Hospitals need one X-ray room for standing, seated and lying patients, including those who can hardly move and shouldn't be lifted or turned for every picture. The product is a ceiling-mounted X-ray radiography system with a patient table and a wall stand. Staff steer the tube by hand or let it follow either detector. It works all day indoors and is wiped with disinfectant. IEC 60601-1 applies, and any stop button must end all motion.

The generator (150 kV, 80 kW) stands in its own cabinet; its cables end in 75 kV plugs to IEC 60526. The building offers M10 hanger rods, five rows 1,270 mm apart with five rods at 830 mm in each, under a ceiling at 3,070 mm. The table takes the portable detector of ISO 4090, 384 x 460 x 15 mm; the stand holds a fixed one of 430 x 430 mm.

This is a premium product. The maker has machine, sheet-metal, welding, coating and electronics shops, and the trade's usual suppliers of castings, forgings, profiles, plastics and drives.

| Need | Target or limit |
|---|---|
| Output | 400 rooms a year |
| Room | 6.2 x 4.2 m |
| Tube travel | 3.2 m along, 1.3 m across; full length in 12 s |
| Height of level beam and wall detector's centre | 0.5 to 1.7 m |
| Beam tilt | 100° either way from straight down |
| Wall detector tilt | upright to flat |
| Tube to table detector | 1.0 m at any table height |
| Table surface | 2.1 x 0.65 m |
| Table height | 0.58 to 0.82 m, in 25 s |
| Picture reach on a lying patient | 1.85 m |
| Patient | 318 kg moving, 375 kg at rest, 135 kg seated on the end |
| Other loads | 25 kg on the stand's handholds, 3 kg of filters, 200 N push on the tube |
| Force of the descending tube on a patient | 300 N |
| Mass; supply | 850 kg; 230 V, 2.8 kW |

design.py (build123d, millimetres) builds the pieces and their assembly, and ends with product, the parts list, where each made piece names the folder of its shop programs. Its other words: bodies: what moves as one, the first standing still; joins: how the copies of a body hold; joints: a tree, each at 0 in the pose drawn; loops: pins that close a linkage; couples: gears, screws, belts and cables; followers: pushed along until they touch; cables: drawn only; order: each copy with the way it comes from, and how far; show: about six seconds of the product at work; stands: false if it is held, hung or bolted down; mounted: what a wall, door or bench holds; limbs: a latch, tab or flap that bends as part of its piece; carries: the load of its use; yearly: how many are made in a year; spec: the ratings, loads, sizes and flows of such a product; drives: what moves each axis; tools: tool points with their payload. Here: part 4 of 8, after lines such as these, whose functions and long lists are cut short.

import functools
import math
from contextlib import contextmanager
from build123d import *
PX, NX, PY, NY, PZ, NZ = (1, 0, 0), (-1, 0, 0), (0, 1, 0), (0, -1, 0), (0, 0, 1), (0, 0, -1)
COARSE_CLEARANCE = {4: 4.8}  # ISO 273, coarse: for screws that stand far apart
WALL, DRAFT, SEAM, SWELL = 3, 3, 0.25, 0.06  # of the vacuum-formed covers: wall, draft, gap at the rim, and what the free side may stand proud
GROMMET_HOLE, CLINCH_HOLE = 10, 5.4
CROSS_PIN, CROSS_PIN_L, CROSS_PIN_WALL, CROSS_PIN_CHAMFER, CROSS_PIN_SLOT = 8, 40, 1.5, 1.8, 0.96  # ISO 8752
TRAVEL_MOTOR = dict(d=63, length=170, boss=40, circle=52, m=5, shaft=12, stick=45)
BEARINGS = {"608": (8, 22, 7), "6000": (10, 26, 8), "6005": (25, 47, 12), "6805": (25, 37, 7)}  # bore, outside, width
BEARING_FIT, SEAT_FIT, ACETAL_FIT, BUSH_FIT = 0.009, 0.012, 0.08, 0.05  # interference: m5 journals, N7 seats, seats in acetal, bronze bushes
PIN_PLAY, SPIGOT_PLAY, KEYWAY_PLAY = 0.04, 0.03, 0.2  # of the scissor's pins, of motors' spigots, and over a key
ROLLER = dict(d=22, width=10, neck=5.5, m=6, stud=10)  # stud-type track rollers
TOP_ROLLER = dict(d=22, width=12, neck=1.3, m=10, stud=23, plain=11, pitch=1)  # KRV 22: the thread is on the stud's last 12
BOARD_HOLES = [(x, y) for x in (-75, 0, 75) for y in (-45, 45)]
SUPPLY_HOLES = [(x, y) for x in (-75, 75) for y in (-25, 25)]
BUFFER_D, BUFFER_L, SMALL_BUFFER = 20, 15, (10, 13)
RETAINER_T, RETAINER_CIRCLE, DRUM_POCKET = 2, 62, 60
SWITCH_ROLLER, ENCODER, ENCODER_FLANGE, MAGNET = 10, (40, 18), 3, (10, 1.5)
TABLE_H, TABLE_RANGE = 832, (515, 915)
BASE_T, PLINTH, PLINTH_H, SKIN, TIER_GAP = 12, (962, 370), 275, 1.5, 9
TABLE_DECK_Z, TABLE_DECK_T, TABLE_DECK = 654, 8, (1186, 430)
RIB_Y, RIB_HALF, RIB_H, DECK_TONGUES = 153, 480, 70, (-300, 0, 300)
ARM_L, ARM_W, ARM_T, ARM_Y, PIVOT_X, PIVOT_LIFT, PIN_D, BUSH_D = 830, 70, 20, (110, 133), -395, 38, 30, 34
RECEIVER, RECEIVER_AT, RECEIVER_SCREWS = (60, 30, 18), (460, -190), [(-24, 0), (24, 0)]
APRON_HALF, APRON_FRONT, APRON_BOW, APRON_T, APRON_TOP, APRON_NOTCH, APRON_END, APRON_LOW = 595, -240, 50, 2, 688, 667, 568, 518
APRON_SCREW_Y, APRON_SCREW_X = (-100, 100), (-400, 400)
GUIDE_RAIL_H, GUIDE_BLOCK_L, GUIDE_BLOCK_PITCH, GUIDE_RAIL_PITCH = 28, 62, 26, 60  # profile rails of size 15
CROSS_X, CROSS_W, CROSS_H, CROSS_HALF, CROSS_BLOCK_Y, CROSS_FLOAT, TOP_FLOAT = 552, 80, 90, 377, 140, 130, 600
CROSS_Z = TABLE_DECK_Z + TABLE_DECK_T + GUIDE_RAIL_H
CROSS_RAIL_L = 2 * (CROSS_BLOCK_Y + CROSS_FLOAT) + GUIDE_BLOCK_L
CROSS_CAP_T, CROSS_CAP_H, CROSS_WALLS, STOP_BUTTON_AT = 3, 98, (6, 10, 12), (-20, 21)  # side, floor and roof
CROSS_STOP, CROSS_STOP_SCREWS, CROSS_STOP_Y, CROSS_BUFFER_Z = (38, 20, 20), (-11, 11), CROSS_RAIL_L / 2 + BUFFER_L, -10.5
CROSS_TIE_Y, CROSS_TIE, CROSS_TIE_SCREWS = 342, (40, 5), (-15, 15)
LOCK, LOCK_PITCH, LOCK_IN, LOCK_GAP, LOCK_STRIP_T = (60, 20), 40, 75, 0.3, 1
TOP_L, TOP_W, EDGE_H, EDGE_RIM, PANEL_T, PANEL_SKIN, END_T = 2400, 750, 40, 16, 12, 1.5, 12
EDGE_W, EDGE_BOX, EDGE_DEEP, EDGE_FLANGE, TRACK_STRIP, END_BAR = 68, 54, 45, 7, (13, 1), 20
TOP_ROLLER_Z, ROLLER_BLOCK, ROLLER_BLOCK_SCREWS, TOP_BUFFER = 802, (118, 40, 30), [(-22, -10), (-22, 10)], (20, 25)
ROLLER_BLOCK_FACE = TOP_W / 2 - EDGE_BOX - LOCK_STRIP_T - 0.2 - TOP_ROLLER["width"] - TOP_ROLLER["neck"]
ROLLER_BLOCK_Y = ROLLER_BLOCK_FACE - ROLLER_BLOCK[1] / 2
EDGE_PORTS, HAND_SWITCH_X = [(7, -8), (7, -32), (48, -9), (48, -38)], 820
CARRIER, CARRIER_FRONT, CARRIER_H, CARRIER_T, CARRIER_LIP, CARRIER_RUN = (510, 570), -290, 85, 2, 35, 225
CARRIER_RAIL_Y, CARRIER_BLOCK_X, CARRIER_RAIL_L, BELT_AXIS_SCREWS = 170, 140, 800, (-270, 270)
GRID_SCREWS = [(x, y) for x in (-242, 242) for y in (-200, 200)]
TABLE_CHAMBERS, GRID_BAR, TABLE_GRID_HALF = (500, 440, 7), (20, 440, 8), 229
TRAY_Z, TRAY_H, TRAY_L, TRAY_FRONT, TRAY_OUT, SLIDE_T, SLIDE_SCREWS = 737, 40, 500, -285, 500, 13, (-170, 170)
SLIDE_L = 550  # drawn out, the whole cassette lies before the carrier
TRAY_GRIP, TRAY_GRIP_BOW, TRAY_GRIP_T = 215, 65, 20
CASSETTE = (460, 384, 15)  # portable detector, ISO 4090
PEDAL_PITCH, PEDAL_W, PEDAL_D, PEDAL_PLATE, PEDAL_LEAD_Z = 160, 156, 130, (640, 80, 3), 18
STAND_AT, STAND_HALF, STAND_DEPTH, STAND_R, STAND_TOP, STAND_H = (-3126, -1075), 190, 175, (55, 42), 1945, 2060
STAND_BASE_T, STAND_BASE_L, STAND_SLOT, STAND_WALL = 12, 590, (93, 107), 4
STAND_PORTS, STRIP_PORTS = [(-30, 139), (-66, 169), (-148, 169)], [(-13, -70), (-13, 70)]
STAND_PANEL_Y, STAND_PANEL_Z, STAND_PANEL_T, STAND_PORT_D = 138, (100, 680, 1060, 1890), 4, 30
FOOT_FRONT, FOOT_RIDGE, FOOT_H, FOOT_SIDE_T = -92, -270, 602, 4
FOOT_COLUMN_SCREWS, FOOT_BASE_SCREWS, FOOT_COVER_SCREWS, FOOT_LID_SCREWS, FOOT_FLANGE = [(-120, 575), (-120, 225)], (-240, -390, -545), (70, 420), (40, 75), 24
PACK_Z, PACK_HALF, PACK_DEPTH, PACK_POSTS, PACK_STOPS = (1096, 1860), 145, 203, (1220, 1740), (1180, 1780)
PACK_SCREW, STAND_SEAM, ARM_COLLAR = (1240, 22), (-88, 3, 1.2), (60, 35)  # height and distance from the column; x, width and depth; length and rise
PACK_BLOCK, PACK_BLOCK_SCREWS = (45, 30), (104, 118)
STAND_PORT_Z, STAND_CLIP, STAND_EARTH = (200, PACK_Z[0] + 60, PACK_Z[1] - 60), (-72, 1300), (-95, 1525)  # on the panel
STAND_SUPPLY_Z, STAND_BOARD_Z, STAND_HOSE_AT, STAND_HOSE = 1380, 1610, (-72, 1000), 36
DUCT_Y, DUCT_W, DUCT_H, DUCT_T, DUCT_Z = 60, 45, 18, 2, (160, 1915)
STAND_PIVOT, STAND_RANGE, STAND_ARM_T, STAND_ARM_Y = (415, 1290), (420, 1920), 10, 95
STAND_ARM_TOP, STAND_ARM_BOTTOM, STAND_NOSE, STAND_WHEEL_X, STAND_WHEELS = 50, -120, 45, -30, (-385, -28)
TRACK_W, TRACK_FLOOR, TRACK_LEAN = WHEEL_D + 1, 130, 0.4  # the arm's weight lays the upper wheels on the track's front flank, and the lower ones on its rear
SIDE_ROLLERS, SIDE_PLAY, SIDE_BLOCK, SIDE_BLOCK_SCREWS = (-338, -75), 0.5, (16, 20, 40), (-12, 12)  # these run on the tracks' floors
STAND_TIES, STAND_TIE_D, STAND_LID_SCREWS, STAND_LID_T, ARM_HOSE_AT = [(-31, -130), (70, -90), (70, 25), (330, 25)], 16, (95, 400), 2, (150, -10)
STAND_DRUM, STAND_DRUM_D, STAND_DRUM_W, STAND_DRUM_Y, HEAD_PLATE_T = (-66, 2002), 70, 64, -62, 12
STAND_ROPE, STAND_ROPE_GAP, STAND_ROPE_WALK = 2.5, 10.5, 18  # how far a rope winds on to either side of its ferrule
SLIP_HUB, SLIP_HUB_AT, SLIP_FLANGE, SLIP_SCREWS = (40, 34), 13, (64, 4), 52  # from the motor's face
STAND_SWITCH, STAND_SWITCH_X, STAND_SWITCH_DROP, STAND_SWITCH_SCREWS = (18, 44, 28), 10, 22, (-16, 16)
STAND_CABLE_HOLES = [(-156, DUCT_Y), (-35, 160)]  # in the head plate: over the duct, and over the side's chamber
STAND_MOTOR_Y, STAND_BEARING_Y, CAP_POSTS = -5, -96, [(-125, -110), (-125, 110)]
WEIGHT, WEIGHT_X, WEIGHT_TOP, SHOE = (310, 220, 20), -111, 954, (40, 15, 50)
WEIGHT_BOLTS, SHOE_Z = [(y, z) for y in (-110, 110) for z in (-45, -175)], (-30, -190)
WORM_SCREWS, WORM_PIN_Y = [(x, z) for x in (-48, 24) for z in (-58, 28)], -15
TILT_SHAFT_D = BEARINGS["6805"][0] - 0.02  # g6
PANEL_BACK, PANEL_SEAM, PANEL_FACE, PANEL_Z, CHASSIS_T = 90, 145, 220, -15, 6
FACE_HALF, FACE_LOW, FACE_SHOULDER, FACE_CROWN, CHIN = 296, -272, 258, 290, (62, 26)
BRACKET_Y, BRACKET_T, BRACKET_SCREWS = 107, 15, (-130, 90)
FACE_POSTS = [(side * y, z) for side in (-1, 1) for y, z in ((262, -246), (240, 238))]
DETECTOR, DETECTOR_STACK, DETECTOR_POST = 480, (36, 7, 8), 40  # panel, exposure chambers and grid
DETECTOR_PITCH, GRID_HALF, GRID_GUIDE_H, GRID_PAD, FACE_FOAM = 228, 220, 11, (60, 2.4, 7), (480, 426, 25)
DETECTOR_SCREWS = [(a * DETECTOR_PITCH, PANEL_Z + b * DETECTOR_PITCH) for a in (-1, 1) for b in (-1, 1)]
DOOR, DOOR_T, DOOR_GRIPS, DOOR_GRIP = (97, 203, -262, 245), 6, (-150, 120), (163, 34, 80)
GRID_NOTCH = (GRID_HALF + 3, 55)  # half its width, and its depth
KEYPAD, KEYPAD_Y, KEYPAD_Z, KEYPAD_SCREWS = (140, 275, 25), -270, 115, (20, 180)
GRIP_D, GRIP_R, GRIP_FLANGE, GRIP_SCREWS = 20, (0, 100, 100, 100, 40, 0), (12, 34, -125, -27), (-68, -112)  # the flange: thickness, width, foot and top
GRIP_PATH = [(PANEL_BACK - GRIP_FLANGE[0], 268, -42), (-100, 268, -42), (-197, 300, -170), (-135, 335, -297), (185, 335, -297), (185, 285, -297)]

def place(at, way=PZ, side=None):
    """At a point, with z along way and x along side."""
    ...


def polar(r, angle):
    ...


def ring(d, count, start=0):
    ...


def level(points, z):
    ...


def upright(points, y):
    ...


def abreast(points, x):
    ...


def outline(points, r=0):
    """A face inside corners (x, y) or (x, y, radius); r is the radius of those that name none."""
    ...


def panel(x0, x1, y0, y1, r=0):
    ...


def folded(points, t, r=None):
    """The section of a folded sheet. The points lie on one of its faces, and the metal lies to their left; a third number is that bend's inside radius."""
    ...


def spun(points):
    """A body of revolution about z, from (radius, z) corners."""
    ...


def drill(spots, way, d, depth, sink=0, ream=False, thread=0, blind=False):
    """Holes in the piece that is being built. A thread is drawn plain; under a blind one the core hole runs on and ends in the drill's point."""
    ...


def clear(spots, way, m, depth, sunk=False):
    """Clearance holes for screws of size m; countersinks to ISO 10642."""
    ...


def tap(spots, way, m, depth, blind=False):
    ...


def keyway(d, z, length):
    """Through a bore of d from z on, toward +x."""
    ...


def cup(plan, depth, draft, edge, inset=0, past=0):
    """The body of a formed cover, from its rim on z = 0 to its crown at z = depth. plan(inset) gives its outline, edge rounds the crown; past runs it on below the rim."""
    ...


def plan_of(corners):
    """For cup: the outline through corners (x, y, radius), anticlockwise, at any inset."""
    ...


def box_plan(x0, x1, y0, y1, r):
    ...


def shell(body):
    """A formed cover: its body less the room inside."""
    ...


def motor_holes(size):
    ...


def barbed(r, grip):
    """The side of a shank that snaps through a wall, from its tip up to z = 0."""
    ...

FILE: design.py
def make_glide_pad():
    with BuildPart() as pad:
        Box(30, 12, TIER_GAP - SKIN - 0.3, align=(Align.CENTER, Align.CENTER, Align.MIN))
    return pad.part


def block_screws(x, y):
    return [(x + a * GUIDE_BLOCK_PITCH / 2, y + b * GUIDE_BLOCK_PITCH / 2) for a in (-1, 1) for b in (-1, 1)]


def rail_screws(length):
    """The cross rails hold the patient down, and take a screw in every hole; the carrier's rails are drilled at twice the pitch."""
    pitch, count = (GUIDE_RAIL_PITCH, CROSS_RAIL_L // GUIDE_RAIL_PITCH) if length == CROSS_RAIL_L else (2 * GUIDE_RAIL_PITCH, length // (2 * GUIDE_RAIL_PITCH))
    return [pitch * (k - (count - 1) / 2) for k in range(count)]


def cross_block_screws():
    return [p for side in (-1, 1) for y in (-CROSS_BLOCK_Y, 0, CROSS_BLOCK_Y) for p in block_screws(side * CROSS_X, y)]


def make_table_deck():
    x, y = TABLE_DECK[0] / 2, TABLE_DECK[1] / 2
    with BuildPart() as deck:
        with BuildSketch():
            for s in DECK_TONGUES:  # they back the apron's bow
                add(panel(s - 20, s + 20, APRON_FRONT - 2 * APRON_BOW, 0))
            add(plan_of([(*p[:2], p[2] if len(p) > 2 else 4) for p in apron_section()])(APRON_T + 0.6), mode=Mode.INTERSECT)
            RectangleRounded(*TABLE_DECK, 6)
            for side in (-1, 1):
                add(panel(-320, 420, side * 35, side * 85, 24), mode=Mode.SUBTRACT)
        extrude(amount=TABLE_DECK_T)
        clear(level(cross_block_screws(), 0), PZ, 4, TABLE_DECK_T)
        tap([(s, side * CARRIER_RAIL_Y, 0) for side in (-1, 1) for s in rail_screws(CARRIER_RAIL_L)], PZ, 4, TABLE_DECK_T)
        tap([(RECEIVER_AT[0] + s, RECEIVER_AT[1], 0) for s, _ in RECEIVER_SCREWS], PZ, 4, TABLE_DECK_T)
        tap([(s, 0, 0) for s in BELT_AXIS_SCREWS], PZ, 5, TABLE_DECK_T)
        for side, way in ((-1, PX), (1, NX)):
            tap([(side * x, s, TABLE_DECK_T / 2) for s in APRON_SCREW_Y], way, 4, 10, blind=True)
        tap([(s, y, TABLE_DECK_T / 2) for s in APRON_SCREW_X], NY, 4, 10, blind=True)
    return deck.part


def make_deck_rib():
    """Its top edge lies on z = 0."""
    with BuildPart() as rib:
        with BuildSketch(Plane.XZ):
            add(outline([(-RIB_HALF, 0), (RIB_HALF, 0), (RIB_HALF, -25, 5), (RIB_HALF - 200, -RIB_H, 100), (45 - RIB_HALF, -RIB_H, 20), (-RIB_HALF, -25, 5)]))
        extrude(amount=TABLE_DECK_T / 2, both=True)
        drill([(PIVOT_X, -TABLE_DECK_T / 2, -PIVOT_LIFT)], PY, 44, TABLE_DECK_T)  # the pivot pin and its circlips pass here
    return rib.part


def rail_notches():
    for side in (-1, 1):
        extrude(Plane.XZ * panel(side * CROSS_X - 23, side * CROSS_X + 23, APRON_NOTCH, APRON_TOP + 10, 3), amount=400, both=True, mode=Mode.SUBTRACT)


def apron_section():
    """Its outer face: two straight sides and a bowed front."""
    x, rear = APRON_HALF, TABLE_DECK[1] / 2 + APRON_T
    return [(-x, rear), (-x, APRON_FRONT, 4), (0, APRON_FRONT - 2 * APRON_BOW, 3100), (x, APRON_FRONT, 4), (x, rear)]


def make_table_apron():
    x = APRON_HALF - 10
    with BuildPart() as apron:
        with BuildSketch(Plane.XY.offset(APRON_LOW - 1)):
            add(folded(apron_section(), APRON_T))
        extrude(amount=APRON_TOP - APRON_LOW + 1)
        with BuildSketch(Plane.XZ):
            with BuildLine():
                ThreePointArc((-x, APRON_END), (0, APRON_LOW), (x, APRON_END))
                Polyline((x, APRON_END), (x + 20, APRON_END), (x + 20, APRON_LOW - 5), (-x - 20, APRON_LOW - 5), (-x - 20, APRON_END), (-x, APRON_END))
            make_face()
        extrude(amount=400, both=True, mode=Mode.SUBTRACT)
        rail_notches()
        for side, way in ((-1, PX), (1, NX)):
            clear([(side * APRON_HALF, y, TABLE_DECK_Z + TABLE_DECK_T / 2) for y in APRON_SCREW_Y], way, 4, APRON_T)
    return apron.part


def make_rear_apron():
    x = APRON_HALF - APRON_T - 0.5
    with BuildPart() as apron:
        with BuildSketch(Plane.XZ):
            add(panel(-x, x, APRON_END, APRON_TOP, 2))
        extrude(amount=-APRON_T)
        rail_notches()
        clear([(s, 0, TABLE_DECK_Z + TABLE_DECK_T / 2) for s in APRON_SCREW_X], PY, 4, APRON_T)
    return apron.part


def rail_section(more=0):
    half = [(7.5 + more, 0), (7.5 + more, 5), (5.5 + more, 7), (5.5 + more, 9), (7.5 + more, 11), (7.5 + more, 15 + more)]
    return outline(half + [(-y, z) for y, z in half[::-1]])


def make_guide_rail(length):
    with BuildPart() as rail:
        with BuildSketch(Plane.YZ):
            add(rail_section())
        extrude(amount=length / 2, both=True)
        with Locations(*[(x, 0, 15) for x in rail_screws(length)]):
            CounterBoreHole(2.25, 3.75, 5)
    return rail.part


def make_guide_carriage():
    with BuildPart() as block:
        with BuildSketch(Plane.YZ):
            add(panel(-17, 17, 4, GUIDE_RAIL_H, 1))
            add(rail_section(0.04), mode=Mode.SUBTRACT)
        extrude(amount=GUIDE_BLOCK_L / 2, both=True)
        drill(level(block_screws(0, 0), GUIDE_RAIL_H), NZ, 4, 10)
    return block.part


def make_rail_clamp_unit():
    """Springs press its two jaws on the rail's flanks, and the solenoids at its sides draw them back."""
    with BuildPart() as clamp:
        with BuildSketch(Plane.YZ):
            add(panel(-17, 17, 4, GUIDE_RAIL_H, 1))
        extrude(amount=24, both=True)
        with Locations(Pos(0, 0, 15) * Rot(90, 0, 0)):
            Cylinder(9, 60)
        extrude(Plane.YZ * panel(-7.5, 7.5, 0, 15.5), amount=24, both=True, mode=Mode.SUBTRACT)
        drill(level(block_screws(0, 0), GUIDE_RAIL_H), NZ, 4, 10)
    return clamp.part


def make_cross_beam():
    half, top, (side, floor, roof) = CROSS_W / 2, CROSS_H, CROSS_WALLS
    with BuildPart() as beam:
        with BuildSketch(Plane.XZ):
            add(panel(-half, half, 0, top, 3))
            add(panel(side - half, half - side, floor, top - roof, 2), mode=Mode.SUBTRACT)
        extrude(amount=CROSS_HALF, both=True)
        for end in (-1, 1):
            tap([(x, end * (CROSS_STOP_Y + CROSS_STOP[1] / 2), 0) for x in CROSS_STOP_SCREWS], PZ, 6, floor)
            tap([(x, end * CROSS_TIE_Y, top) for x in CROSS_TIE_SCREWS], NZ, 6, roof)
            tap([(-x, end * ROLLER_BLOCK_Y + y, top) for x, y in ROLLER_BLOCK_SCREWS], NZ, 8, roof)
        drill([(half, 0, top / 2)], NX, GROMMET_HOLE, side)  # cable way, toward the table's middle
        tap([(0, y, 0) for y in rail_screws(CROSS_RAIL_L)], PZ, 4, floor)
    return beam.part


def make_cross_stop():
    """Hangs under z = 0; its buffer stands on y = 0."""
    _, t, h = CROSS_STOP
    with BuildPart() as stop:
        Box(*CROSS_STOP, align=(Align.CENTER, Align.MIN, Align.MAX))
        clear([(x, t / 2, -h) for x in CROSS_STOP_SCREWS], PZ, 6, h, sunk=True)
        tap([(0, 0, CROSS_BUFFER_Z)], PY, 6, t)
    return stop.part


def make_beam_cap():
    with BuildPart() as cap:
        with BuildSketch(Plane.XZ):
            add(panel(-CROSS_W / 2, CROSS_W / 2, 0, CROSS_CAP_H, 3))
        extrude(amount=CROSS_CAP_T)
    return cap.part


def make_button_cap():
    with BuildPart() as cap:
        add(make_beam_cap())
        drill(upright([STOP_BUTTON_AT], 0), NY, 16, CROSS_CAP_T)  # 16 mm panel hole
    return cap.part


def make_stop_button(wall=CROSS_CAP_T):
    with BuildPart() as button:
        add(spun([(0, -30), (7.6, -30), *barbed(7.9, wall), (17, 0), (17, 3), (8, 3), (8, 8), (13, 8), (13, 15, 4), (0, 15)]))
    return button.part


def lock_screws():
    """x and z on a roller block."""
    return [(k * LOCK_PITCH / 2 - LOCK_IN, TOP_ROLLER_Z - CROSS_Z - CROSS_H) for k in (-1, 1)]


def make_cross_tie():
    with BuildPart() as tie:
        Box(2 * CROSS_X + CROSS_W - 20, *CROSS_TIE, align=(Align.CENTER, Align.CENTER, Align.MIN))
        clear([(side * CROSS_X + x, 0, CROSS_TIE[1]) for side in (-1, 1) for x in CROSS_TIE_SCREWS], NZ, 6, CROSS_TIE[1], sunk=True)
    return tie.part


def make_top_lock():
    """It stands beside a roller and faces the edge rail's web, so the patient's weight doesn't change its gap."""
    with BuildPart() as lock:
        Box(*LOCK, TOP_W / 2 - EDGE_BOX - LOCK_STRIP_T - LOCK_GAP - ROLLER_BLOCK_FACE, align=(Align.CENTER, Align.CENTER, Align.MIN))
        drill([(k * LOCK_PITCH / 2, 0, 0) for k in (-1, 1)], PZ, 5, 12)
    return lock.part


def make_lock_strip():
    """Its back lies on y = 0."""
    with BuildPart() as strip:
        Box(TOP_L - 2 * END_T, LOCK_STRIP_T, LOCK[1], align=(Align.CENTER, Align.MIN, Align.CENTER))
    return strip.part


def make_track_strip():
    """Hardened band between the rollers and the rail's upper lip."""
    with BuildPart() as strip:
        Box(TOP_L - 2 * END_T, *TRACK_STRIP, align=(Align.CENTER, Align.MAX, Align.MIN))
    return strip.part


def make_roller_block():
    """Its origin lies under the roller, and x points to the table's end; it serves either side."""
    (length, width, height), axis = ROLLER_BLOCK, TOP_ROLLER_Z - CROSS_Z - CROSS_H
    with BuildPart() as block:
        with Locations((TOP_ROLLER["d"] / 2, 0, 0)):
            Box(length, width, height, align=(Align.MAX, Align.CENTER, Align.MIN))
        clear(level(ROLLER_BLOCK_SCREWS, height), NZ, 8, height, sunk=True)
        seat = TOP_ROLLER["plain"] + 1
        for side, way in ((-1, PY), (1, NY)):  # a reamed seat for the stud's plain shank, and the thread behind it
            drill([(0, side * width / 2, axis)], way, TOP_ROLLER["m"] + 0.01, seat, ream=True, blind=True)
        drill([(0, seat - width / 2, axis)], PY, TOP_ROLLER["m"], width - 2 * seat, thread=TOP_ROLLER["pitch"])
        clear(upright(lock_screws() + [(-LOCK_IN, axis)], -width / 2), PY, 5, width)  # the lock's lead goes through the middle one
    return block.part


def make_edge_rail():
    """A box girder; y runs inward from its outer face, and the top's surface lies on z = 0. It has the accessory groove outside, and inside the roller track with the panel's ledge over it."""
    high, low = (TOP_ROLLER_Z - TABLE_H + z for z in (TOP_ROLLER["d"] / 2 + TRACK_STRIP[1], -TOP_ROLLER["d"] / 2 - 0.2))
    roof, floor, web = -PANEL_SKIN - EDGE_FLANGE, EDGE_FLANGE - EDGE_DEEP, EDGE_BOX - 6
    with BuildPart() as rail:
        with BuildSketch(Plane.YZ):
            add(outline([(0, 0, 4), (0, -15), (7, -15), (7, -24), (0, -24), (0, -EDGE_H, 3), (10, -EDGE_H), (EDGE_RIM, -EDGE_DEEP), (EDGE_W, -EDGE_DEEP), (EDGE_W, low), (EDGE_BOX, low), (EDGE_BOX, high),
                         (EDGE_W, high), (EDGE_W, -PANEL_T), (EDGE_BOX, -PANEL_T), (EDGE_BOX, -PANEL_SKIN), (EDGE_RIM, -PANEL_SKIN), (EDGE_RIM, 0)], 0.4))
            add(outline([(12, roof), (12, floor + 4), (17, floor), (web - 6, floor), (web, floor + 6), (web, roof - 7), (web - 6, roof)], 2), mode=Mode.SUBTRACT)
            with Locations(*EDGE_PORTS):
                Circle(1.65, mode=Mode.SUBTRACT)  # screw ports for M4
        extrude(amount=TOP_L / 2 - END_T, both=True)
        for end, way in ((-1, PX), (1, NX)):
            tap(abreast(EDGE_PORTS, end * (TOP_L / 2 - END_T)), way, 4, 15, blind=True)
    return rail.part


def top_layer(t, rim):
    with BuildPart() as layer:
        Box(TOP_L - 2 * END_T, TOP_W - 2 * rim - 1, t, align=(Align.CENTER, Align.CENTER, Align.MIN))
    return layer.part


def make_top_skin():
    return top_layer(PANEL_SKIN, EDGE_RIM)


def make_bottom_skin():
    return top_layer(PANEL_SKIN, EDGE_BOX)


def make_top_core():
    return top_layer(PANEL_T - 2 * PANEL_SKIN, EDGE_BOX)


def end_strip_screws():
    return [(side * (TOP_W / 2 - y), z) for side in (-1, 1) for y, z in EDGE_PORTS]


def end_strip_buffers():
    """They meet the roller blocks, and leave 25 between these and the strip for a finger."""
    return [(side * (ROLLER_BLOCK_FACE - TOP_BUFFER[0] / 2), TOP_ROLLER_Z - TABLE_H - 2) for side in (-1, 1)]


def make_end_strip():
    """Between its two ears it is cut away, and passes 32 over the cross beam."""
    ear = ROLLER_BLOCK_FACE - TOP_BUFFER[0]
    half = [(TOP_W / 2, 0), (TOP_W / 2, -EDGE_H), (TOP_W / 2 - EDGE_RIM, -EDGE_DEEP), (ear, -EDGE_DEEP), (ear - 20, -END_BAR, 8)]
    with BuildPart() as strip:
        with BuildSketch(Plane.YZ):
            add(outline(half + [(-y, *rest) for y, *rest in half[::-1]], 3))
        extrude(amount=END_T)
        clear(abreast(end_strip_screws(), END_T), NX, 4, END_T, sunk=True)
        tap(abreast(end_strip_buffers(), 0), PX, 6, END_T)
    return strip.part


def make_hand_switch():
    """Its tongue clamps in the edge rail's groove; y runs inward from the rail's face."""
    with BuildPart() as switch:
        with BuildSketch(Plane.XY.offset(-36)), Locations((0, -22)):
            RectangleRounded(170, 44, 20)
        extrude(amount=52)
        fillet(switch.faces().sort_by(Axis.Z)[-1].edges(), 12)
        with Locations((0, 2.5, -19.5)):
            Box(100, 7, 9)
    return switch.part


def carrier_blocks():
    return [(a * CARRIER_BLOCK_X, b * CARRIER_RAIL_Y) for a in (-1, 1) for b in (-1, 1)]


def make_detector_carrier():
    """Its underside lies on z = 0."""
    x = CARRIER[0] / 2
    with BuildPart() as carrier:
        with BuildSketch(Plane.XZ.offset(-CARRIER_FRONT)):
            add(folded([(CARRIER_LIP - x, CARRIER_H), (-x, CARRIER_H), (-x, 0), (x, 0), (x, CARRIER_H), (x - CARRIER_LIP, CARRIER_H)], CARRIER_T))
        extrude(amount=-CARRIER[1])
        clear([(*p, 0) for block in carrier_blocks() + [(0, 0)] for p in block_screws(*block)], PZ, 4, CARRIER_T)
        drill(level(GRID_SCREWS, CARRIER_H), NZ, COARSE_CLEARANCE[4], CARRIER_T)
        for side, way in ((-1, PX), (1, NX)):
            clear([(side * x, y, TRAY_Z - CROSS_Z) for y in SLIDE_SCREWS], way, 4, CARRIER_T)
    return carrier.part


def make_belt_axis():
    """Profile with its belt inside, and the gear motor at its end."""
    with BuildPart() as axis:
        Box(580, 36, 18, align=(Align.CENTER, Align.CENTER, Align.MIN))
        with Locations((0, -18, 10), (0, 18, 10)):
            Box(580, 6, 6, mode=Mode.SUBTRACT)
        with Locations((315, 0, 13), (-315, 0, 13)):
            Box(50, 44, 26)
        with Locations(Pos(315, 22, 13) * Rot(-90, 0, 0)):
            Cylinder(13, 110, align=(Align.CENTER, Align.CENTER, Align.MIN))
        with Locations(*[(x, 0, 18) for x in BELT_AXIS_SCREWS]):
            CounterBoreHole(2.75, 4.75, 6)
    return axis.part


def make_belt_slider():
    half = [(0, 18.1), (18.1, 18.1), (18.1, 12.9), (15.1, 12.9), (15.1, 7.1), (24, 7.1), (24, GUIDE_RAIL_H), (0, GUIDE_RAIL_H)]
    with BuildPart() as slider:
        with BuildSketch(Plane.YZ):
            add(outline(half[1:-1] + [(-y, z) for y, z in half[-2:0:-1]]))
        extrude(amount=35, both=True)
        drill(level(block_screws(0, 0), GUIDE_RAIL_H), NZ, 4, 8)
    return slider.part


def make_slide_channel():
    """x runs inward from the carrier's wall. The middle member, which bridges channel and runner, isn't drawn"""
    with BuildPart() as channel:
        with BuildSketch(Plane.XZ):
            add(outline([(0, -18), (11, -18), (11, -11), (9, -11), (9, -14), (4.5, -14), (4.5, 14), (9, 14), (9, 11), (11, 11), (11, 18), (0, 18)]))
        extrude(amount=SLIDE_L / 2, both=True)
        drill([(0, y, 0) for y in SLIDE_SCREWS], PX, 4, 4.5)
    return channel.part


def make_slide_runner():
    with BuildPart() as runner:
        with BuildSketch(Plane.XZ):
            add(outline([(4.6, -13.9), (8.9, -13.9), (8.9, -10.9), (SLIDE_T, -10.9), (SLIDE_T, 10.9), (8.9, 10.9), (8.9, 13.9), (4.6, 13.9)]))
        extrude(amount=SLIDE_L / 2, both=True)
        drill([(SLIDE_T, y, 0) for y in SLIDE_SCREWS], NX, 4, 7)
    return runner.part


def tray_grip_screws():
    return [(side * (TRAY_GRIP - 12), TRAY_FRONT + y) for side in (-1, 1) for y in (12, 32)]


def make_detector_tray():
    """Its origin lies at the height of its slides."""
    x, z = CARRIER[0] / 2 - CARRIER_T - SLIDE_T, TRAY_H / 2
    with BuildPart() as tray:
        with BuildSketch(Plane.XZ.offset(-TRAY_FRONT)):
            add(folded([(-x, z), (-x, -z), (x, -z), (x, z)], CARRIER_T))
        extrude(amount=-TRAY_L)
        clear(level(tray_grip_screws(), -z), PZ, 4, CARRIER_T)
        for side, way in ((-1, PX), (1, NX)):
            clear([(side * x, y, 0) for y in SLIDE_SCREWS], way, 4, CARRIER_T)
    return tray.part


def make_tray_handle():
    x, y, bow = TRAY_GRIP, TRAY_FRONT, TRAY_GRIP_BOW
    with BuildPart() as handle:
        with BuildSketch():
            add(outline([(-x, y + 44, 4), (-x, y - 25, 20), (0, y - 2 * bow + 25, 520), (x, y - 25, 20), (x, y + 44, 4), (x - 24, y + 44, 4), (x - 24, y - 14, 8), (0, y - 2 * bow + 45, 480), (24 - x, y - 14, 8), (24 - x, y + 44, 4)]))
        extrude(amount=TRAY_GRIP_T)
        tap(level(tray_grip_screws(), 0), PZ, 4, 12, blind=True)
    return handle.part


def make_cassette():
    with BuildPart() as cassette:
        with BuildSketch():
            RectangleRounded(*CASSETTE[:2], 12)
        extrude(amount=CASSETTE[2])
        chamfer(cassette.faces().sort_by(Axis.Z)[-1].edges(), 2)
    return cassette.part


def make_table_grid():
    """It is drawn out to the front by the tab on its frame."""
    x, y = TABLE_GRID_HALF, TABLE_CHAMBERS[1] / 2
    with BuildPart() as grid:
        with BuildSketch():
            add(outline([(x, y, 8), (-x, y, 8), (-x, -y), (-x - 15, -y), (-x - 15, -y - 15), (-60, -y - 15), (-45, CARRIER_FRONT, 8), (45, CARRIER_FRONT, 8), (60, -y - 15), (x + 15, -y - 15), (x + 15, -y), (x, -y)]))
            with Locations((0, CARRIER_FRONT + 22)):
                SlotOverall(64, 24, mode=Mode.SUBTRACT)
        extrude(amount=GRID_BAR[2] - 0.5)
    return grid.part


def make_table_chambers():
    with BuildPart() as chambers:
        Box(*TABLE_CHAMBERS, align=(Align.CENTER, Align.CENTER, Align.MAX))
        drill(level(GRID_SCREWS, 0), NZ, 4, TABLE_CHAMBERS[2])
    return chambers.part


def make_grid_bar():
    """Spaces the chambers from the carrier's lip, and guides the grid between them."""
    with BuildPart() as bar:
        with Locations((TABLE_GRID_HALF + GRID_PAD[1] - 0.4, 0, 0)):
            Box(*GRID_BAR, align=(Align.MIN, Align.CENTER, Align.MIN))
        clear(level(GRID_SCREWS[2:], 0), PZ, 4, GRID_BAR[2])
    return bar.part


def pedal_screws():
    return [(PEDAL_PITCH * (k - 1.5) + x, -50) for k in range(4) for x in (-50, 50)]


def make_pedal_plate():
    with BuildPart() as plate:
        with BuildSketch():
            add(panel(-PEDAL_PLATE[0] / 2, PEDAL_PLATE[0] / 2, -PEDAL_PLATE[1], 0, 5))
        extrude(amount=PEDAL_PLATE[2])
        clear(level(pedal_screws(), 0), PZ, 4, PEDAL_PLATE[2], sunk=True)
    return plate.part


def make_pedal():
    """Foot switch: a treadle over its case; its back lies on y = -4."""
    with BuildPart() as pedal:
        with BuildSketch(Plane.YZ):
            add(outline([(-4, 0), (-4, 24, 4), (22 - PEDAL_D, 30, 25), (-PEDAL_D, 19, 1), (3 - PEDAL_D, 15, 1), (24 - PEDAL_D, 24, 10), (-70, 20), (-70, 0)]))
        extrude(amount=PEDAL_W / 2, both=True)
        drill([(x, -50, 0) for x in (-50, 50)], PZ, 4, 10)
    return pedal.part


# ======================================================================= wall stand

def stand_corners(rear=-STAND_DEPTH):
    return [(0, -STAND_HALF, STAND_R[0]), (0, STAND_HALF, STAND_R[0]), (rear, STAND_HALF, STAND_R[1]), (rear, -STAND_HALF, STAND_R[1])]


def stand_ports():
    return [(x, side * y) for x, y in STAND_PORTS for side in (-1, 1)] + STRIP_PORTS


def stand_buffers():
    return [(STAND_WHEEL_X, side * (STAND_ARM_Y + STAND_ARM_T / 2)) for side in (-1, 1)]


def make_stand_base():
    rear = -STAND_BASE_L + 4
    with BuildPart() as base:
        with BuildSketch():
            add(outline(stand_corners()[:2] + [(rear, STAND_HALF, 3), (rear, -STAND_HALF, 3)]))
            add(panel(-460, -230, -110, 110, 30), mode=Mode.SUBTRACT)  # the floor's conduit comes up here
        extrude(amount=STAND_BASE_T)
        clear(level(stand_ports(), 0), PZ, 6, STAND_BASE_T, sunk=True)
        tap(level(stand_buffers(), 0), PZ, 6, STAND_BASE_T)
        drill([(x, y, 0) for x in (-210, -520) for y in (-150, 150)], PZ, 14, STAND_BASE_T)  # M12 floor anchors
        for side, way in ((-1, PY), (1, NY)):
            tap([(x, side * STAND_HALF, STAND_BASE_T / 2) for x in FOOT_BASE_SCREWS], way, 5, 14, blind=True)
    return base.part


def stand_side(hand):
    """A side of the column, with the tracks of the wheels and of the counterweight; hand is 1 at +y."""
    edge, out, rear, wall = STAND_SLOT[1], STAND_HALF, -STAND_DEPTH, STAND_WALL
    a, b, floor = STAND_WHEEL_X + TRACK_W / 2, STAND_WHEEL_X - TRACK_W / 2, TRACK_FLOOR
    c, d, bed = WEIGHT_X + SHOE[0] / 2 + 0.3, WEIGHT_X - SHOE[0] / 2 - 0.3, WEIGHT[0] / 2 + SHOE[1] + 0.3
    mirrored = lambda points: [(p[0], hand * p[1], *p[2:]) for p in points]
    with BuildPart() as side:
        with BuildSketch(Plane.XY.offset(STAND_BASE_T)):
            add(outline(mirrored([(0, edge), (0, out, STAND_R[0]), (rear, out, STAND_R[1]), (rear, 130), (rear + wall, 130), (rear + wall, 145), (rear + 19, 160), (d, 160), (d, bed), (c, bed), (c, 160),
                                  (b - 5, 160), (b - 5, edge), (b, edge), (b, floor), (a, floor), (a, edge)]), 0.8))
            add(outline(mirrored([(-wall, floor + wall, 0.8), (-wall, out - wall, STAND_R[0] - wall), (-110, out - wall), (-112, out - 7), (-128, out - 7), (-130, out - wall), (-144, out - wall, 2),
                                  (-141, 176), (-141, 164), (d - wall, 164), (d - wall, bed + wall), (c + wall, bed + wall), (c + wall, 164),
                                  (-73, 164), (-73, 176), (-59, 176), (-59, 164), (b - 1, 164), (b - 1, floor + wall), (-37, floor + wall), (-37, 146), (-23, 146), (-23, floor + wall)]), 1), mode=Mode.SUBTRACT)
            with Locations((STAND_SEAM[0], hand * out)):
                Rectangle(STAND_SEAM[1], 2 * STAND_SEAM[2], mode=Mode.SUBTRACT)
            with Locations(*mirrored(STAND_PORTS)):
                Circle(2.5, mode=Mode.SUBTRACT)  # screw ports for M6
        extrude(amount=STAND_TOP - STAND_BASE_T)
        for z, way in ((STAND_BASE_T, PZ), (STAND_TOP, NZ)):
            tap(level(mirrored(STAND_PORTS), z), way, 6, 22, blind=True)
        tap([(rear, hand * STAND_PANEL_Y, z) for z in STAND_PANEL_Z + PACK_STOPS], PX, 4, wall)
        tap(upright(FOOT_COLUMN_SCREWS, hand * out), (0, -hand, 0), 5, 7)
        if hand > 0:
            drill(upright([STAND_HOSE_AT], out), NY, STAND_HOSE + 2, 31, blind=True)
    return side.part


def make_near_stand_side():
    return stand_side(-1)


def make_far_stand_side():
    return stand_side(1)


def make_stand_strip():
    half = STAND_SLOT[0]
    with BuildPart() as strip:
        with BuildSketch(Plane.XY.offset(STAND_BASE_T)):
            add(panel(-20, 0, -half, half, 1))
            for low, high in ((3 - half, -78), (-62, -1.5), (1.5, 62), (78, half - 3)):
                add(panel(-17, -3, low, high, 1.5), mode=Mode.SUBTRACT)
            with Locations(*STRIP_PORTS):
                Circle(2.5, mode=Mode.SUBTRACT)  # screw ports for M6
        extrude(amount=STAND_TOP - STAND_BASE_T)
        for z, way in ((STAND_BASE_T, PZ), (STAND_TOP, NZ)):
            tap(level(STRIP_PORTS, z), way, 6, 22, blind=True)
    return strip.part


def stand_panel_screws(heights):
    return [(side * STAND_PANEL_Y, z) for side in (-1, 1) for z in heights]


def stand_supply_holes():
    return [(y, STAND_SUPPLY_Z + x) for x, y in SUPPLY_HOLES]


def stand_board_holes():
    return [(x, STAND_BOARD_Z + y) for x, y in BOARD_HOLES]


def make_stand_panel():
    with BuildPart() as sheet:
        with BuildSketch(Plane.YZ):
            add(panel(-STAND_PANEL_Y - 9, STAND_PANEL_Y + 9, STAND_BASE_T + 1, STAND_TOP - 1, 3))
        extrude(amount=-STAND_PANEL_T)
        drill(abreast(stand_panel_screws(STAND_PANEL_Z + PACK_STOPS), 0), NX, COARSE_CLEARANCE[4], STAND_PANEL_T)
        clear(abreast(stand_supply_holes() + pack_block_screws(), 0), NX, 4, STAND_PANEL_T)
        tap(abreast(stand_board_holes(), 0), NX, 3, STAND_PANEL_T)
        tap([(0, 0, z) for z in PACK_POSTS] + [(0, -x, z) for x, z in (STAND_CLIP, STAND_EARTH)], NX, 4, STAND_PANEL_T)
        drill([(0, DUCT_Y, z) for z in STAND_PORT_Z], NX, STAND_PORT_D, STAND_PANEL_T)  # cable ways
    return sheet.part


def make_stand_duct():
    """A channel on the panel, which keeps the leads inside the column away from the counterweight."""
    with BuildPart() as duct:
        with BuildSketch():
            add(panel(-DUCT_W / 2, DUCT_W / 2, 0, DUCT_H))
            add(panel(DUCT_T - DUCT_W / 2, DUCT_W / 2 - DUCT_T, DUCT_T, DUCT_H + 1), mode=Mode.SUBTRACT)
        extrude(amount=DUCT_Z[1] - DUCT_Z[0])
    return duct.part


@functools.cache
def pack_body(inset=0, past=0):
    """z runs back from the column, and y points up."""
    return cup(box_plan(-PACK_HALF, PACK_HALF, *PACK_Z, 64), PACK_DEPTH, DRAFT, 50, inset, past)


def pack_block_screws():
    return [(side * x, PACK_SCREW[0]) for side in (-1, 1) for x in PACK_BLOCK_SCREWS]


def pack_screw(side, y=PACK_SCREW[0]):
    """Spot and way of the screw in a side of the pack, square to its wall."""
    across, down = polar(1, DRAFT)
    return (side * (PACK_HALF + SWELL - PACK_SCREW[1] * down / across), y, PACK_SCREW[1]), (-side * across, 0, -down)


def make_pack_block():
    """Takes a side screw of the pack."""
    (length, width), (spot, way) = PACK_BLOCK, pack_screw(1, 0)
    end = lambda z: PACK_HALF - WALL - 0.2 - z * math.tan(math.radians(DRAFT))
    with BuildPart() as block:
        with BuildSketch(Plane.XZ):
            add(outline([(end(0) - length, 0), (end(0), 0), (end(width), width), (end(0) - length, width)]))
        extrude(amount=10, both=True)
        tap([(x, 0, 0) for x in PACK_BLOCK_SCREWS], PZ, 4, 8, blind=True)
        tap([tuple(Vector(spot) + Vector(way) * WALL)], way, 4, 10, blind=True)
    return block.part


def make_stand_pack():
    with BuildPart() as pack:
        add(shell(pack_body))
        clear([(0, z, PACK_DEPTH) for z in PACK_POSTS], NZ, 4, WALL)
        drill([(20 * k, z + row, PACK_DEPTH) for k in range(-3, 4) for z, row in zip(PACK_POSTS, (30, -30))], NZ, 10, WALL)  # the supply's air
        for spot, way in map(pack_screw, (-1, 1)):
            clear([spot], way, 4, WALL + 1)
    return pack.part


def foot_slope():
    """On the ridge of the foot: x runs down its back, and z into it."""
    down = Vector(-STAND_BASE_L - FOOT_RIDGE, 0, -FOOT_H).normalized()
    return place((FOOT_RIDGE, 0, FOOT_H), (-down.Z, 0, down.X), tuple(down))


def foot_cover_screws():
    spots = [(foot_slope() * Pos(s, 0, FOOT_FLANGE - 9)).position for s in FOOT_COVER_SCREWS]
    return [(p.X, p.Z) for p in spots] + [(FOOT_RIDGE + s, FOOT_H - FOOT_FLANGE + 9) for s in FOOT_LID_SCREWS]


def make_foot_side():
    with BuildPart() as side:
        with BuildSketch(Plane.XZ):
            add(outline([(FOOT_FRONT, 0), (FOOT_FRONT, FOOT_H), (FOOT_RIDGE, FOOT_H), (-STAND_BASE_L, 0)], 3))
        extrude(amount=FOOT_SIDE_T)
        clear(upright(FOOT_COLUMN_SCREWS + [(x, STAND_BASE_T / 2) for x in FOOT_BASE_SCREWS], 0), NY, 5, FOOT_SIDE_T)
        clear(upright(foot_cover_screws(), 0), NY, 4, FOOT_SIDE_T)
    return side.part


def foot_cover(start, end, screws):
    """A channel between the foot's sides; its back lies on z = 0."""
    y = STAND_HALF
    with BuildPart() as cover:
        with BuildSketch(Plane.YZ.offset(start)):
            add(folded([(-y, FOOT_FLANGE), (-y, 0), (y, 0), (y, FOOT_FLANGE)], 2))
        extrude(amount=end - start)
        for side, way in ((-1, PY), (1, NY)):
            drill([(x, side * y, FOOT_FLANGE - 9) for x in screws], way, CLINCH_HOLE, 2)
    return cover.part


def make_foot_back():
    return foot_cover(3, 654, FOOT_COVER_SCREWS)


def make_foot_lid():
    return foot_cover(24, -FOOT_RIDGE - STAND_DEPTH - STAND_PANEL_T - 1, FOOT_LID_SCREWS)


def stand_upright_screws(y):
    return [(STAND_DRUM[0] + x, y) for x in (-22, 22)]


def stand_switch_places():
    """Under the head plate, one toward the arm's falls of rope and one toward the counterweight's."""
    return [place((STAND_DRUM[0] + side * STAND_SWITCH_X, STAND_DRUM_Y - side * STAND_ROPE_WALK / 2, STAND_TOP), NZ, (side, 0, 0)) for side in (1, -1)]


def stand_switch_screws():
    return [tuple((spot * Pos(0, y, 0)).position)[:2] for spot in stand_switch_places() for y in STAND_SWITCH_SCREWS]


def make_stand_rope_switch():
    """Two switches in one case, whose back lies on z = 0. Each taut rope holds a long sprung roller in, wherever it runs off the drum; a broken one opens the stop loop."""
    reach = (STAND_DRUM_D - STAND_ROPE - SWITCH_ROLLER) / 2 - STAND_SWITCH_X
    with BuildPart() as switch:
        Box(*STAND_SWITCH, align=(Align.CENTER, Align.CENTER, Align.MIN))
        with Locations(*[(reach, side * STAND_ROPE_GAP, STAND_SWITCH_DROP) for side in (-1, 1)]):
            Box(reach, 8, 4, align=(Align.MAX, Align.CENTER, Align.CENTER))
            Cylinder(SWITCH_ROLLER / 2, STAND_ROPE_WALK + 2, rotation=(90, 0, 0))
        clear([(0, y, 0) for y in STAND_SWITCH_SCREWS], PZ, 4, STAND_SWITCH[2])
    return switch.part

def make_stand_head_plate():
    x = STAND_DRUM[0]
    with BuildPart() as plate:
        with BuildSketch():
            add(plan_of(stand_corners())(WALL + 1))
            for side in (-1, 1):
                add(panel(x + side * STAND_DRUM_D / 2 - 6, x + side * STAND_DRUM_D / 2 + 6, STAND_DRUM_Y - STAND_DRUM_W / 2, STAND_DRUM_Y + STAND_DRUM_W / 2, 5.5), mode=Mode.SUBTRACT)  # the ropes pass here
        extrude(amount=HEAD_PLATE_T)
        drill(level(STAND_CABLE_HOLES, 0), PZ, 20, HEAD_PLATE_T)
        clear(level(stand_ports(), HEAD_PLATE_T), NZ, 6, HEAD_PLATE_T, sunk=True)
        clear(level(stand_upright_screws(STAND_MOTOR_Y - 6) + stand_upright_screws(STAND_BEARING_Y - 6), 0), PZ, 6, HEAD_PLATE_T, sunk=True)
        tap(level(CAP_POSTS + stand_switch_screws(), 0), PZ, 4, HEAD_PLATE_T)
        tap(level(stand_buffers(), 0), PZ, 6, HEAD_PLATE_T)
    return plate.part


def stand_upright(bore):
    """Its origin lies on the drum's axis."""
    foot = STAND_TOP + HEAD_PLATE_T - STAND_DRUM[1]
    with BuildPart() as cheek:
        with BuildSketch(Plane.XZ):
            add(outline([(-34, foot, 1), (34, foot, 1), (34, 40, 20), (-34, 40, 20)]))
        extrude(amount=12)
        drill([(0, 0, 0)], NY, bore, 12, ream=True)
        tap([(x, -6, foot) for x in (-22, 22)], PZ, 6, 15, blind=True)
    return cheek.part


def make_motor_upright():
    with BuildPart() as cheek:
        add(stand_upright(TRAVEL_MOTOR["boss"] + SPIGOT_PLAY))
        clear(upright(motor_holes(TRAVEL_MOTOR), -12), PY, 5, 12, sunk=True)
    return cheek.part


def make_bearing_upright():
    with BuildPart() as cheek:
        add(stand_upright(BEARINGS["6805"][1] - SEAT_FIT))
        tap(upright(ring(RETAINER_CIRCLE, 3, 90), -12), PY, 4, 12)  # for the encoder
    return cheek.part


def stand_ropes():
    return [STAND_DRUM_Y + side * STAND_ROPE_GAP for side in (-1, 1)]


def make_stand_drum():
    """z runs from the motor's face toward the bearing. Each rope lies on it in seven turns, and a ferrule in a pocket keeps it from slipping."""
    r, end, (bore, _, width) = (STAND_DRUM_D - STAND_ROPE) / 2, STAND_MOTOR_Y - STAND_BEARING_Y + 2, BEARINGS["6805"]
    low, high, journal = *(STAND_MOTOR_Y - STAND_DRUM_Y + side * STAND_DRUM_W / 2 for side in (-1, 1)), (bore + BEARING_FIT) / 2
    face, seat, floor = SLIP_HUB_AT + SLIP_FLANGE[1], (SLIP_HUB[0] + SPIGOT_PLAY) / 2, SLIP_HUB_AT + SLIP_HUB[1] + 1
    with BuildPart() as drum:
        with BuildSketch(Plane.XZ):
            add(outline([(0, floor), (seat, floor), (seat, face + 0.5), (seat + 0.5, face), (SLIP_FLANGE[0] / 2, face), (SLIP_FLANGE[0] / 2, low),
                         (r + 6, low), (r + 6, low + 2.5), (r, low + 2.5), (r, high - 2.5), (r + 6, high - 2.5), (r + 6, high), (14, high), (14, end),
                         (journal, end), (journal, end + width), (journal - 0.5, end + width + 0.5), (0, end + width + 0.5)]))
        revolve(axis=Axis.Z)
        tap(level(ring(SLIP_SCREWS, 4, 45), face), PZ, 4, 14, blind=True)
        drill([(0, r, STAND_MOTOR_Y - y) for y in stand_ropes()], NY, 6, 8, blind=True)
    return drum.part


def make_slip_hub():
    """Its freewheel lifts and holds the arm with the motor's whole force. Downward only its friction discs drive, with 130 N, so the motor can't hoist the counterweight alone:
    the ropes stay taut on an obstacle, and a hand lifts the arm off it. Its flange stands on z = 0; its halves are drawn as one"""
    (d, length), (flange, t), bore = SLIP_HUB, SLIP_FLANGE, TRAVEL_MOTOR["shaft"]
    with BuildPart() as hub:
        add(spun([(bore / 2, 0), (flange / 2, 0), (flange / 2, t), (d / 2, t), (d / 2, length - 1), (d / 2 - 1, length), (bore / 2, length)]))
        keyway(bore, 0, length)
        clear(level(ring(SLIP_SCREWS, 4, 45), 0), PZ, 4, t, sunk=True)
    return hub.part


@functools.cache
def stand_cap_body(inset=0, past=0):
    return cup(plan_of(stand_corners()), STAND_H - STAND_TOP, DRAFT, 32, inset, past)


def make_stand_cap():
    with BuildPart() as cap:
        add(shell(stand_cap_body))
        clear(level(CAP_POSTS, STAND_H - STAND_TOP), NZ, 4, WALL)
    return cap.part


def weight_plate(tapped):
    """Its top lies on z = 0."""
    width, height, t = WEIGHT
    with BuildPart() as plate:
        with BuildSketch(Plane.YZ):
            add(panel(-width / 2, width / 2, -height, 0, 4))
        extrude(amount=t)
        (tap if tapped else clear)(abreast(WEIGHT_BOLTS, 0), PX, 8, t)
    return plate.part


def make_outer_weight():
    return weight_plate(True)


def make_inner_weight():
    with BuildPart() as plate:
        add(weight_plate(False))
        for y in stand_ropes():  # a rope comes down here, and its ferrule lies in the cross hole
            drill([(WEIGHT[2] / 2, y + STAND_ROPE_WALK, 0)], NZ, STAND_ROPE + 0.5, 20)
            drill([(0, y + STAND_ROPE_WALK, -25)], PX, 12, WEIGHT[2])
        for side, way in ((-1, PY), (1, NY)):
            tap([(WEIGHT[2] / 2, side * WEIGHT[0] / 2, z) for z in SHOE_Z], way, 5, 12, blind=True)
    return plate.part


def make_weight_shoe():
    with BuildPart() as shoe:
        Box(*SHOE, align=(Align.CENTER, Align.MIN, Align.CENTER))
        clear([(x * WEIGHT[2] / 2, SHOE[1], 0) for x in (-1, 1)], NY, 5, SHOE[1], sunk=True)
    return shoe.part


def arm_nose():
    """The arm's outline from its top round to its underside, in x and z from the column's front at the pivot's height."""
    x = STAND_PIVOT[0]
    return [(x + STAND_NOSE, STAND_ARM_TOP, 30), (x + STAND_NOSE, -52, 0), (x + 15, STAND_ARM_BOTTOM, 6)]


def stand_wheels():
    return [(STAND_WHEEL_X + side * TRACK_LEAN, z) for side, z in zip((-1, 1), STAND_WHEELS)]


def side_roller_reach():
    """From the arm plate's outer face to the axis."""
    return TRACK_FLOOR - SIDE_PLAY - ROLLER["d"] / 2 - STAND_ARM_Y - STAND_ARM_T


def make_side_block():
    """Its back lies on y = 0, and its roller stands on x = 0."""
    with BuildPart() as block:
        Box(*SIDE_BLOCK, align=(Align.MAX, Align.MIN, Align.CENTER))
        tap([(-SIDE_BLOCK[0] / 2, 0, z) for z in SIDE_BLOCK_SCREWS], PY, 5, 12, blind=True)
        tap([(0, side_roller_reach(), 0)], NX, ROLLER["m"], SIDE_BLOCK[0])
    return block.part


def stand_arm_plate(hand):
    """Its inner face lies on y = 0; hand is 1 at +y."""
    way, t, seat, width = (0, -hand, 0), STAND_ARM_T, (BEARINGS["6805"][1] - SEAT_FIT) / 2, BEARINGS["6805"][2]
    low, high = STAND_BASE_T + BUFFER_L - STAND_RANGE[0] + PANEL_Z, STAND_TOP - BUFFER_L - STAND_RANGE[1] + PANEL_Z  # these ends meet the buffers
    collar = STAND_ARM_TOP + ARM_COLLAR[1]
    with BuildPart() as plate:
        with BuildSketch(Plane.XZ):
            add(outline([*arm_nose(), (-8, STAND_ARM_BOTTOM, 3), (-8, low, 8), (-52, low, 8), (-52, high, 8), (3, high, 3), (3, collar, 3),
                         (ARM_COLLAR[0], collar, 3), (ARM_COLLAR[0], STAND_ARM_TOP, 3)]))
        extrude(amount=-hand * t)
        with Locations(place((STAND_PIVOT[0], hand * t, 0), way)):  # the bearing's seat, with a shoulder for its outer ring
            add(spun([(0, 0), (seat, 0), (seat, width), (seat - 1.5, width), (seat - 1.5, t), (0, t)]), mode=Mode.SUBTRACT)
        clear(upright(STAND_TIES, hand * t), way, 6, t, sunk=True)
        clear(upright(stand_wheels(), hand * t), way, 6, t)
        clear([(STAND_WHEEL_X - SIDE_BLOCK[0] / 2, hand * t, z + s) for z in SIDE_ROLLERS for s in SIDE_BLOCK_SCREWS], way, 5, t)
        for z, into in ((STAND_ARM_TOP, NZ), (STAND_ARM_BOTTOM, PZ)):
            tap([(x, hand * t / 2, z) for x in STAND_LID_SCREWS], into, 4, 10, blind=True)
        if hand < 0:
            clear([(STAND_PIVOT[0] + x, -t, z) for x, z in WORM_SCREWS], way, 6, t, sunk=True)
    return plate.part


def make_near_arm_plate():
    return stand_arm_plate(-1)


def make_far_arm_plate():
    return stand_arm_plate(1)


def make_stand_tie():
    with BuildPart() as tie:
        Cylinder(STAND_TIE_D / 2, 2 * STAND_ARM_Y)
        for end, way in ((-1, PZ), (1, NZ)):
            tap([(0, 0, end * STAND_ARM_Y)], way, 6, 17, blind=True)
    return tie.part


def stand_lid_screws():
    return [(x, side * (STAND_ARM_Y + STAND_ARM_T / 2)) for x in STAND_LID_SCREWS for side in (-1, 1)]


def arm_lid(points, z, way):
    with BuildPart() as lid:
        with BuildSketch(Plane.XZ):
            add(folded(points, STAND_LID_T))
        extrude(amount=STAND_ARM_Y + STAND_ARM_T, both=True)
        clear(level(stand_lid_screws(), z), way, 4, STAND_LID_T)
    return lid.part


def make_top_arm_lid():
    crown, knee, _ = arm_nose()
    step, collar = ARM_COLLAR[0] + 0.5, STAND_ARM_TOP + ARM_COLLAR[1] + 0.3
    return arm_lid([(3, collar), (step, collar), (step, STAND_ARM_TOP), crown, knee[:2]], STAND_ARM_TOP, PZ)


def make_bottom_arm_lid():
    _, knee, heel = arm_nose()
    with BuildPart() as lid:
        add(arm_lid([tuple(k + 0.03 * (h - k) for k, h in zip(knee[:2], heel)), heel, (3, STAND_ARM_BOTTOM)], STAND_ARM_BOTTOM, NZ))
        drill([(*ARM_HOSE_AT, STAND_ARM_BOTTOM)], NZ, STAND_HOSE + 2, STAND_LID_T)
        slope = (Vector(*heel[:2]) - Vector(*knee[:2])).normalized()
        drill([((knee[0] + heel[0]) / 2, 0, (knee[1] + heel[1]) / 2)], (-slope.Y, 0, slope.X), 30, STAND_LID_T)  # cable way
    return lid.part


def make_tilt_shaft():
    """It slides through both bearings and the worm wheel; the brackets and their spacers locate it."""
    half, r = BRACKET_Y + BRACKET_T, TILT_SHAFT_D / 2
    with BuildPart() as shaft:
        with BuildSketch(Plane.XZ):
            add(outline([(0, -half), (r - 1, -half), (r, 1 - half), (r, half - 1), (r - 1, half), (0, half)]))
        revolve(axis=Axis.Z)
        drill([(-r, 0, z) for z in (BRACKET_T / 2 - half, WORM_PIN_Y, half - BRACKET_T / 2)], PX, CROSS_PIN, 2 * r)
    return shaft.part


def make_worm_case():
    """Its origin lies on the output's axis, against the arm's plate; y runs into the arm."""
    with BuildPart() as case:
        with BuildSketch(Plane.XZ):
            add(panel(-60, 36, -70, 40, 14))
        extrude(amount=-68)
        with Locations(Pos(-60, 34, -38) * Rot(0, -90, 0)):
            Cylinder(31, 160, align=(Align.CENTER, Align.CENTER, Align.MIN))
        with Locations(Rot(-90, 0, 0)):
            add(spun([(0, 0), (20.05, 0), (20.05, 23.9), (30.1, 23.9), (30.1, 44.1), (20.05, 44.1), (20.05, 68), (0, 68)]), mode=Mode.SUBTRACT)
        drill(upright(WORM_SCREWS, 0), PY, 6, 14)
    return case.part


def make_worm_wheel():
    r, pin = BEARINGS["6805"][0] / 2 + 0.02, WORM_PIN_Y + STAND_ARM_Y
    with BuildPart() as wheel:
        add(spun([(r, 1), (20, 1), (20, 24), (30, 24), (30, 44), (20, 44), (20, pin + 9), (r, pin + 9)]))
        drill([(-20, 0, pin)], PX, CROSS_PIN, 40)
    return wheel.part


def make_tilt_bracket():
    low, high = BRACKET_SCREWS
    with BuildPart() as bracket:
        with BuildSketch(Plane.XZ):
            add(outline([(PANEL_BACK, low - 15, 2), (PANEL_BACK, high + 15, 2), (PANEL_BACK - 28, high + 15, 10), (-30, 28, 40), (-30, -28, 40), (PANEL_BACK - 28, low - 15, 10)]))
        extrude(amount=BRACKET_T / 2, both=True)
        drill([(0, -BRACKET_T / 2, 0)], PY, BEARINGS["6805"][0] + SPIGOT_PLAY, BRACKET_T, ream=True)
        drill([(-30, 0, 0)], PX, CROSS_PIN, 54, blind=True)
        drill([(PANEL_BACK, 0, 0)], NX, CROSS_PIN - 1, PANEL_BACK - 24)  # a drift drives the pin out here
        tap([(PANEL_BACK, 0, z) for z in BRACKET_SCREWS], NX, 8, 18, blind=True)
    return bracket.part


def face_plan():
    """x is the room's y, and y points up: a crowned top with a chin rest."""
    half = [(FACE_HALF, FACE_LOW, 26), (FACE_HALF, FACE_SHOULDER, 30), (170, FACE_CROWN - 5, 700), (CHIN[0], FACE_CROWN + 1, 26), (CHIN[0] - 32, FACE_CROWN - CHIN[1], 34)]
    return plan_of(half + [(-x, y, r) for x, y, r in half[::-1]])


@functools.cache
def face_body(inset=0, past=0):
    return cup(face_plan(), PANEL_FACE - PANEL_SEAM, DRAFT, 14, inset, past)


@functools.cache
def housing_body(inset=0, past=0):
    return cup(face_plan(), PANEL_SEAM - PANEL_BACK, DRAFT, 8, inset, past)


def grid_x():
    return PANEL_BACK + WALL + CHASSIS_T + DETECTOR_POST + sum(DETECTOR_STACK[:2])


def make_detector_face():
    with BuildPart() as face:
        add(shell(face_body))
        with BuildSketch(Plane.YZ.offset(-FACE_HALF - 1)):  # the grid comes out here
            add(panel(PANEL_Z - GRID_NOTCH[0], PANEL_Z + GRID_NOTCH[0], -20, GRID_NOTCH[1]))
        extrude(amount=10, mode=Mode.SUBTRACT)
    return face.part


def make_face_foam():
    """Backs the face against a leaning patient."""
    with BuildPart() as foam:
        Box(*FACE_FOAM, align=(Align.CENTER, Align.CENTER, Align.MAX))
    return foam.part


def make_face_post():
    with BuildPart() as boss:
        Cylinder(8, PANEL_FACE - PANEL_BACK - 2 * WALL - CHASSIS_T, align=(Align.CENTER, Align.CENTER, Align.MIN))
        tap([(0, 0, 0)], PZ, 4, 14, blind=True)
    return boss.part


def housing_screws():
    """y and z of the screws through the housing's back, by size."""
    both = lambda y, heights: [(side * y, z) for side in (-1, 1) for z in heights]
    return {8: both(BRACKET_Y + BRACKET_T / 2, BRACKET_SCREWS) + both(GRIP_PATH[0][1], GRIP_SCREWS), 4: FACE_POSTS + [(KEYPAD_Y, z) for z in KEYPAD_SCREWS]}


def make_detector_housing():
    """z runs back from the seam, so that x is the room's -y."""
    depth = PANEL_SEAM - PANEL_BACK
    with BuildPart() as housing:
        add(shell(housing_body))
        large, small = ([(-y, z, depth) for y, z in spots] for spots in housing_screws().values())
        drill(large, NZ, 22, WALL)  # steel spacers take these screws' force
        clear(small, NZ, 4, WALL, sunk=True)
        drill([(0, -90, depth)], NZ, 24, WALL)  # cable ways
        drill([(-KEYPAD_Y, KEYPAD_Z, depth)], NZ, 10, WALL)
    return housing.part


def make_detector_chassis():
    with BuildPart() as chassis:
        with BuildSketch():
            add(panel(-283, 283, FACE_LOW + 13, 248, 16))
            for low, high in ((-205, -140), (-85, 85), (140, 205)):
                add(panel(low, high, -205, 185, 25), mode=Mode.SUBTRACT)
        extrude(amount=CHASSIS_T)
        for m, spots in housing_screws().items():
            clear(level(spots, 0), PZ, m, CHASSIS_T)
        tap(level(DETECTOR_SCREWS, 0), PZ, 4, CHASSIS_T)
        drill([(KEYPAD_Y, KEYPAD_Z, 0)], PZ, 10, CHASSIS_T)
    return chassis.part


def make_detector_layer(k):
    """The flat panel or the exposure chambers."""
    half, t = DETECTOR / 2, DETECTOR_STACK[k]
    with BuildPart() as layer:
        with BuildSketch():
            add(panel(-half, half, PANEL_Z - half, PANEL_Z + half, 8))
        extrude(amount=t)
        clear(level(DETECTOR_SCREWS, t), NZ, 4, t)
    return layer.part


def make_stand_grid():
    """It is drawn out sideways by the door on its end."""
    t = DETECTOR_STACK[2]
    with BuildPart() as grid:
        with BuildSketch():
            add(outline([(-FACE_HALF, PANEL_Z - GRID_HALF), (GRID_HALF, PANEL_Z - GRID_HALF, 8), (GRID_HALF, PANEL_Z + GRID_HALF, 8), (-FACE_HALF, PANEL_Z + GRID_HALF)]))
        extrude(amount=t)
        drill([(-FACE_HALF, z, t / 2) for z in DOOR_GRIPS], PX, 4, 12)
    return grid.part
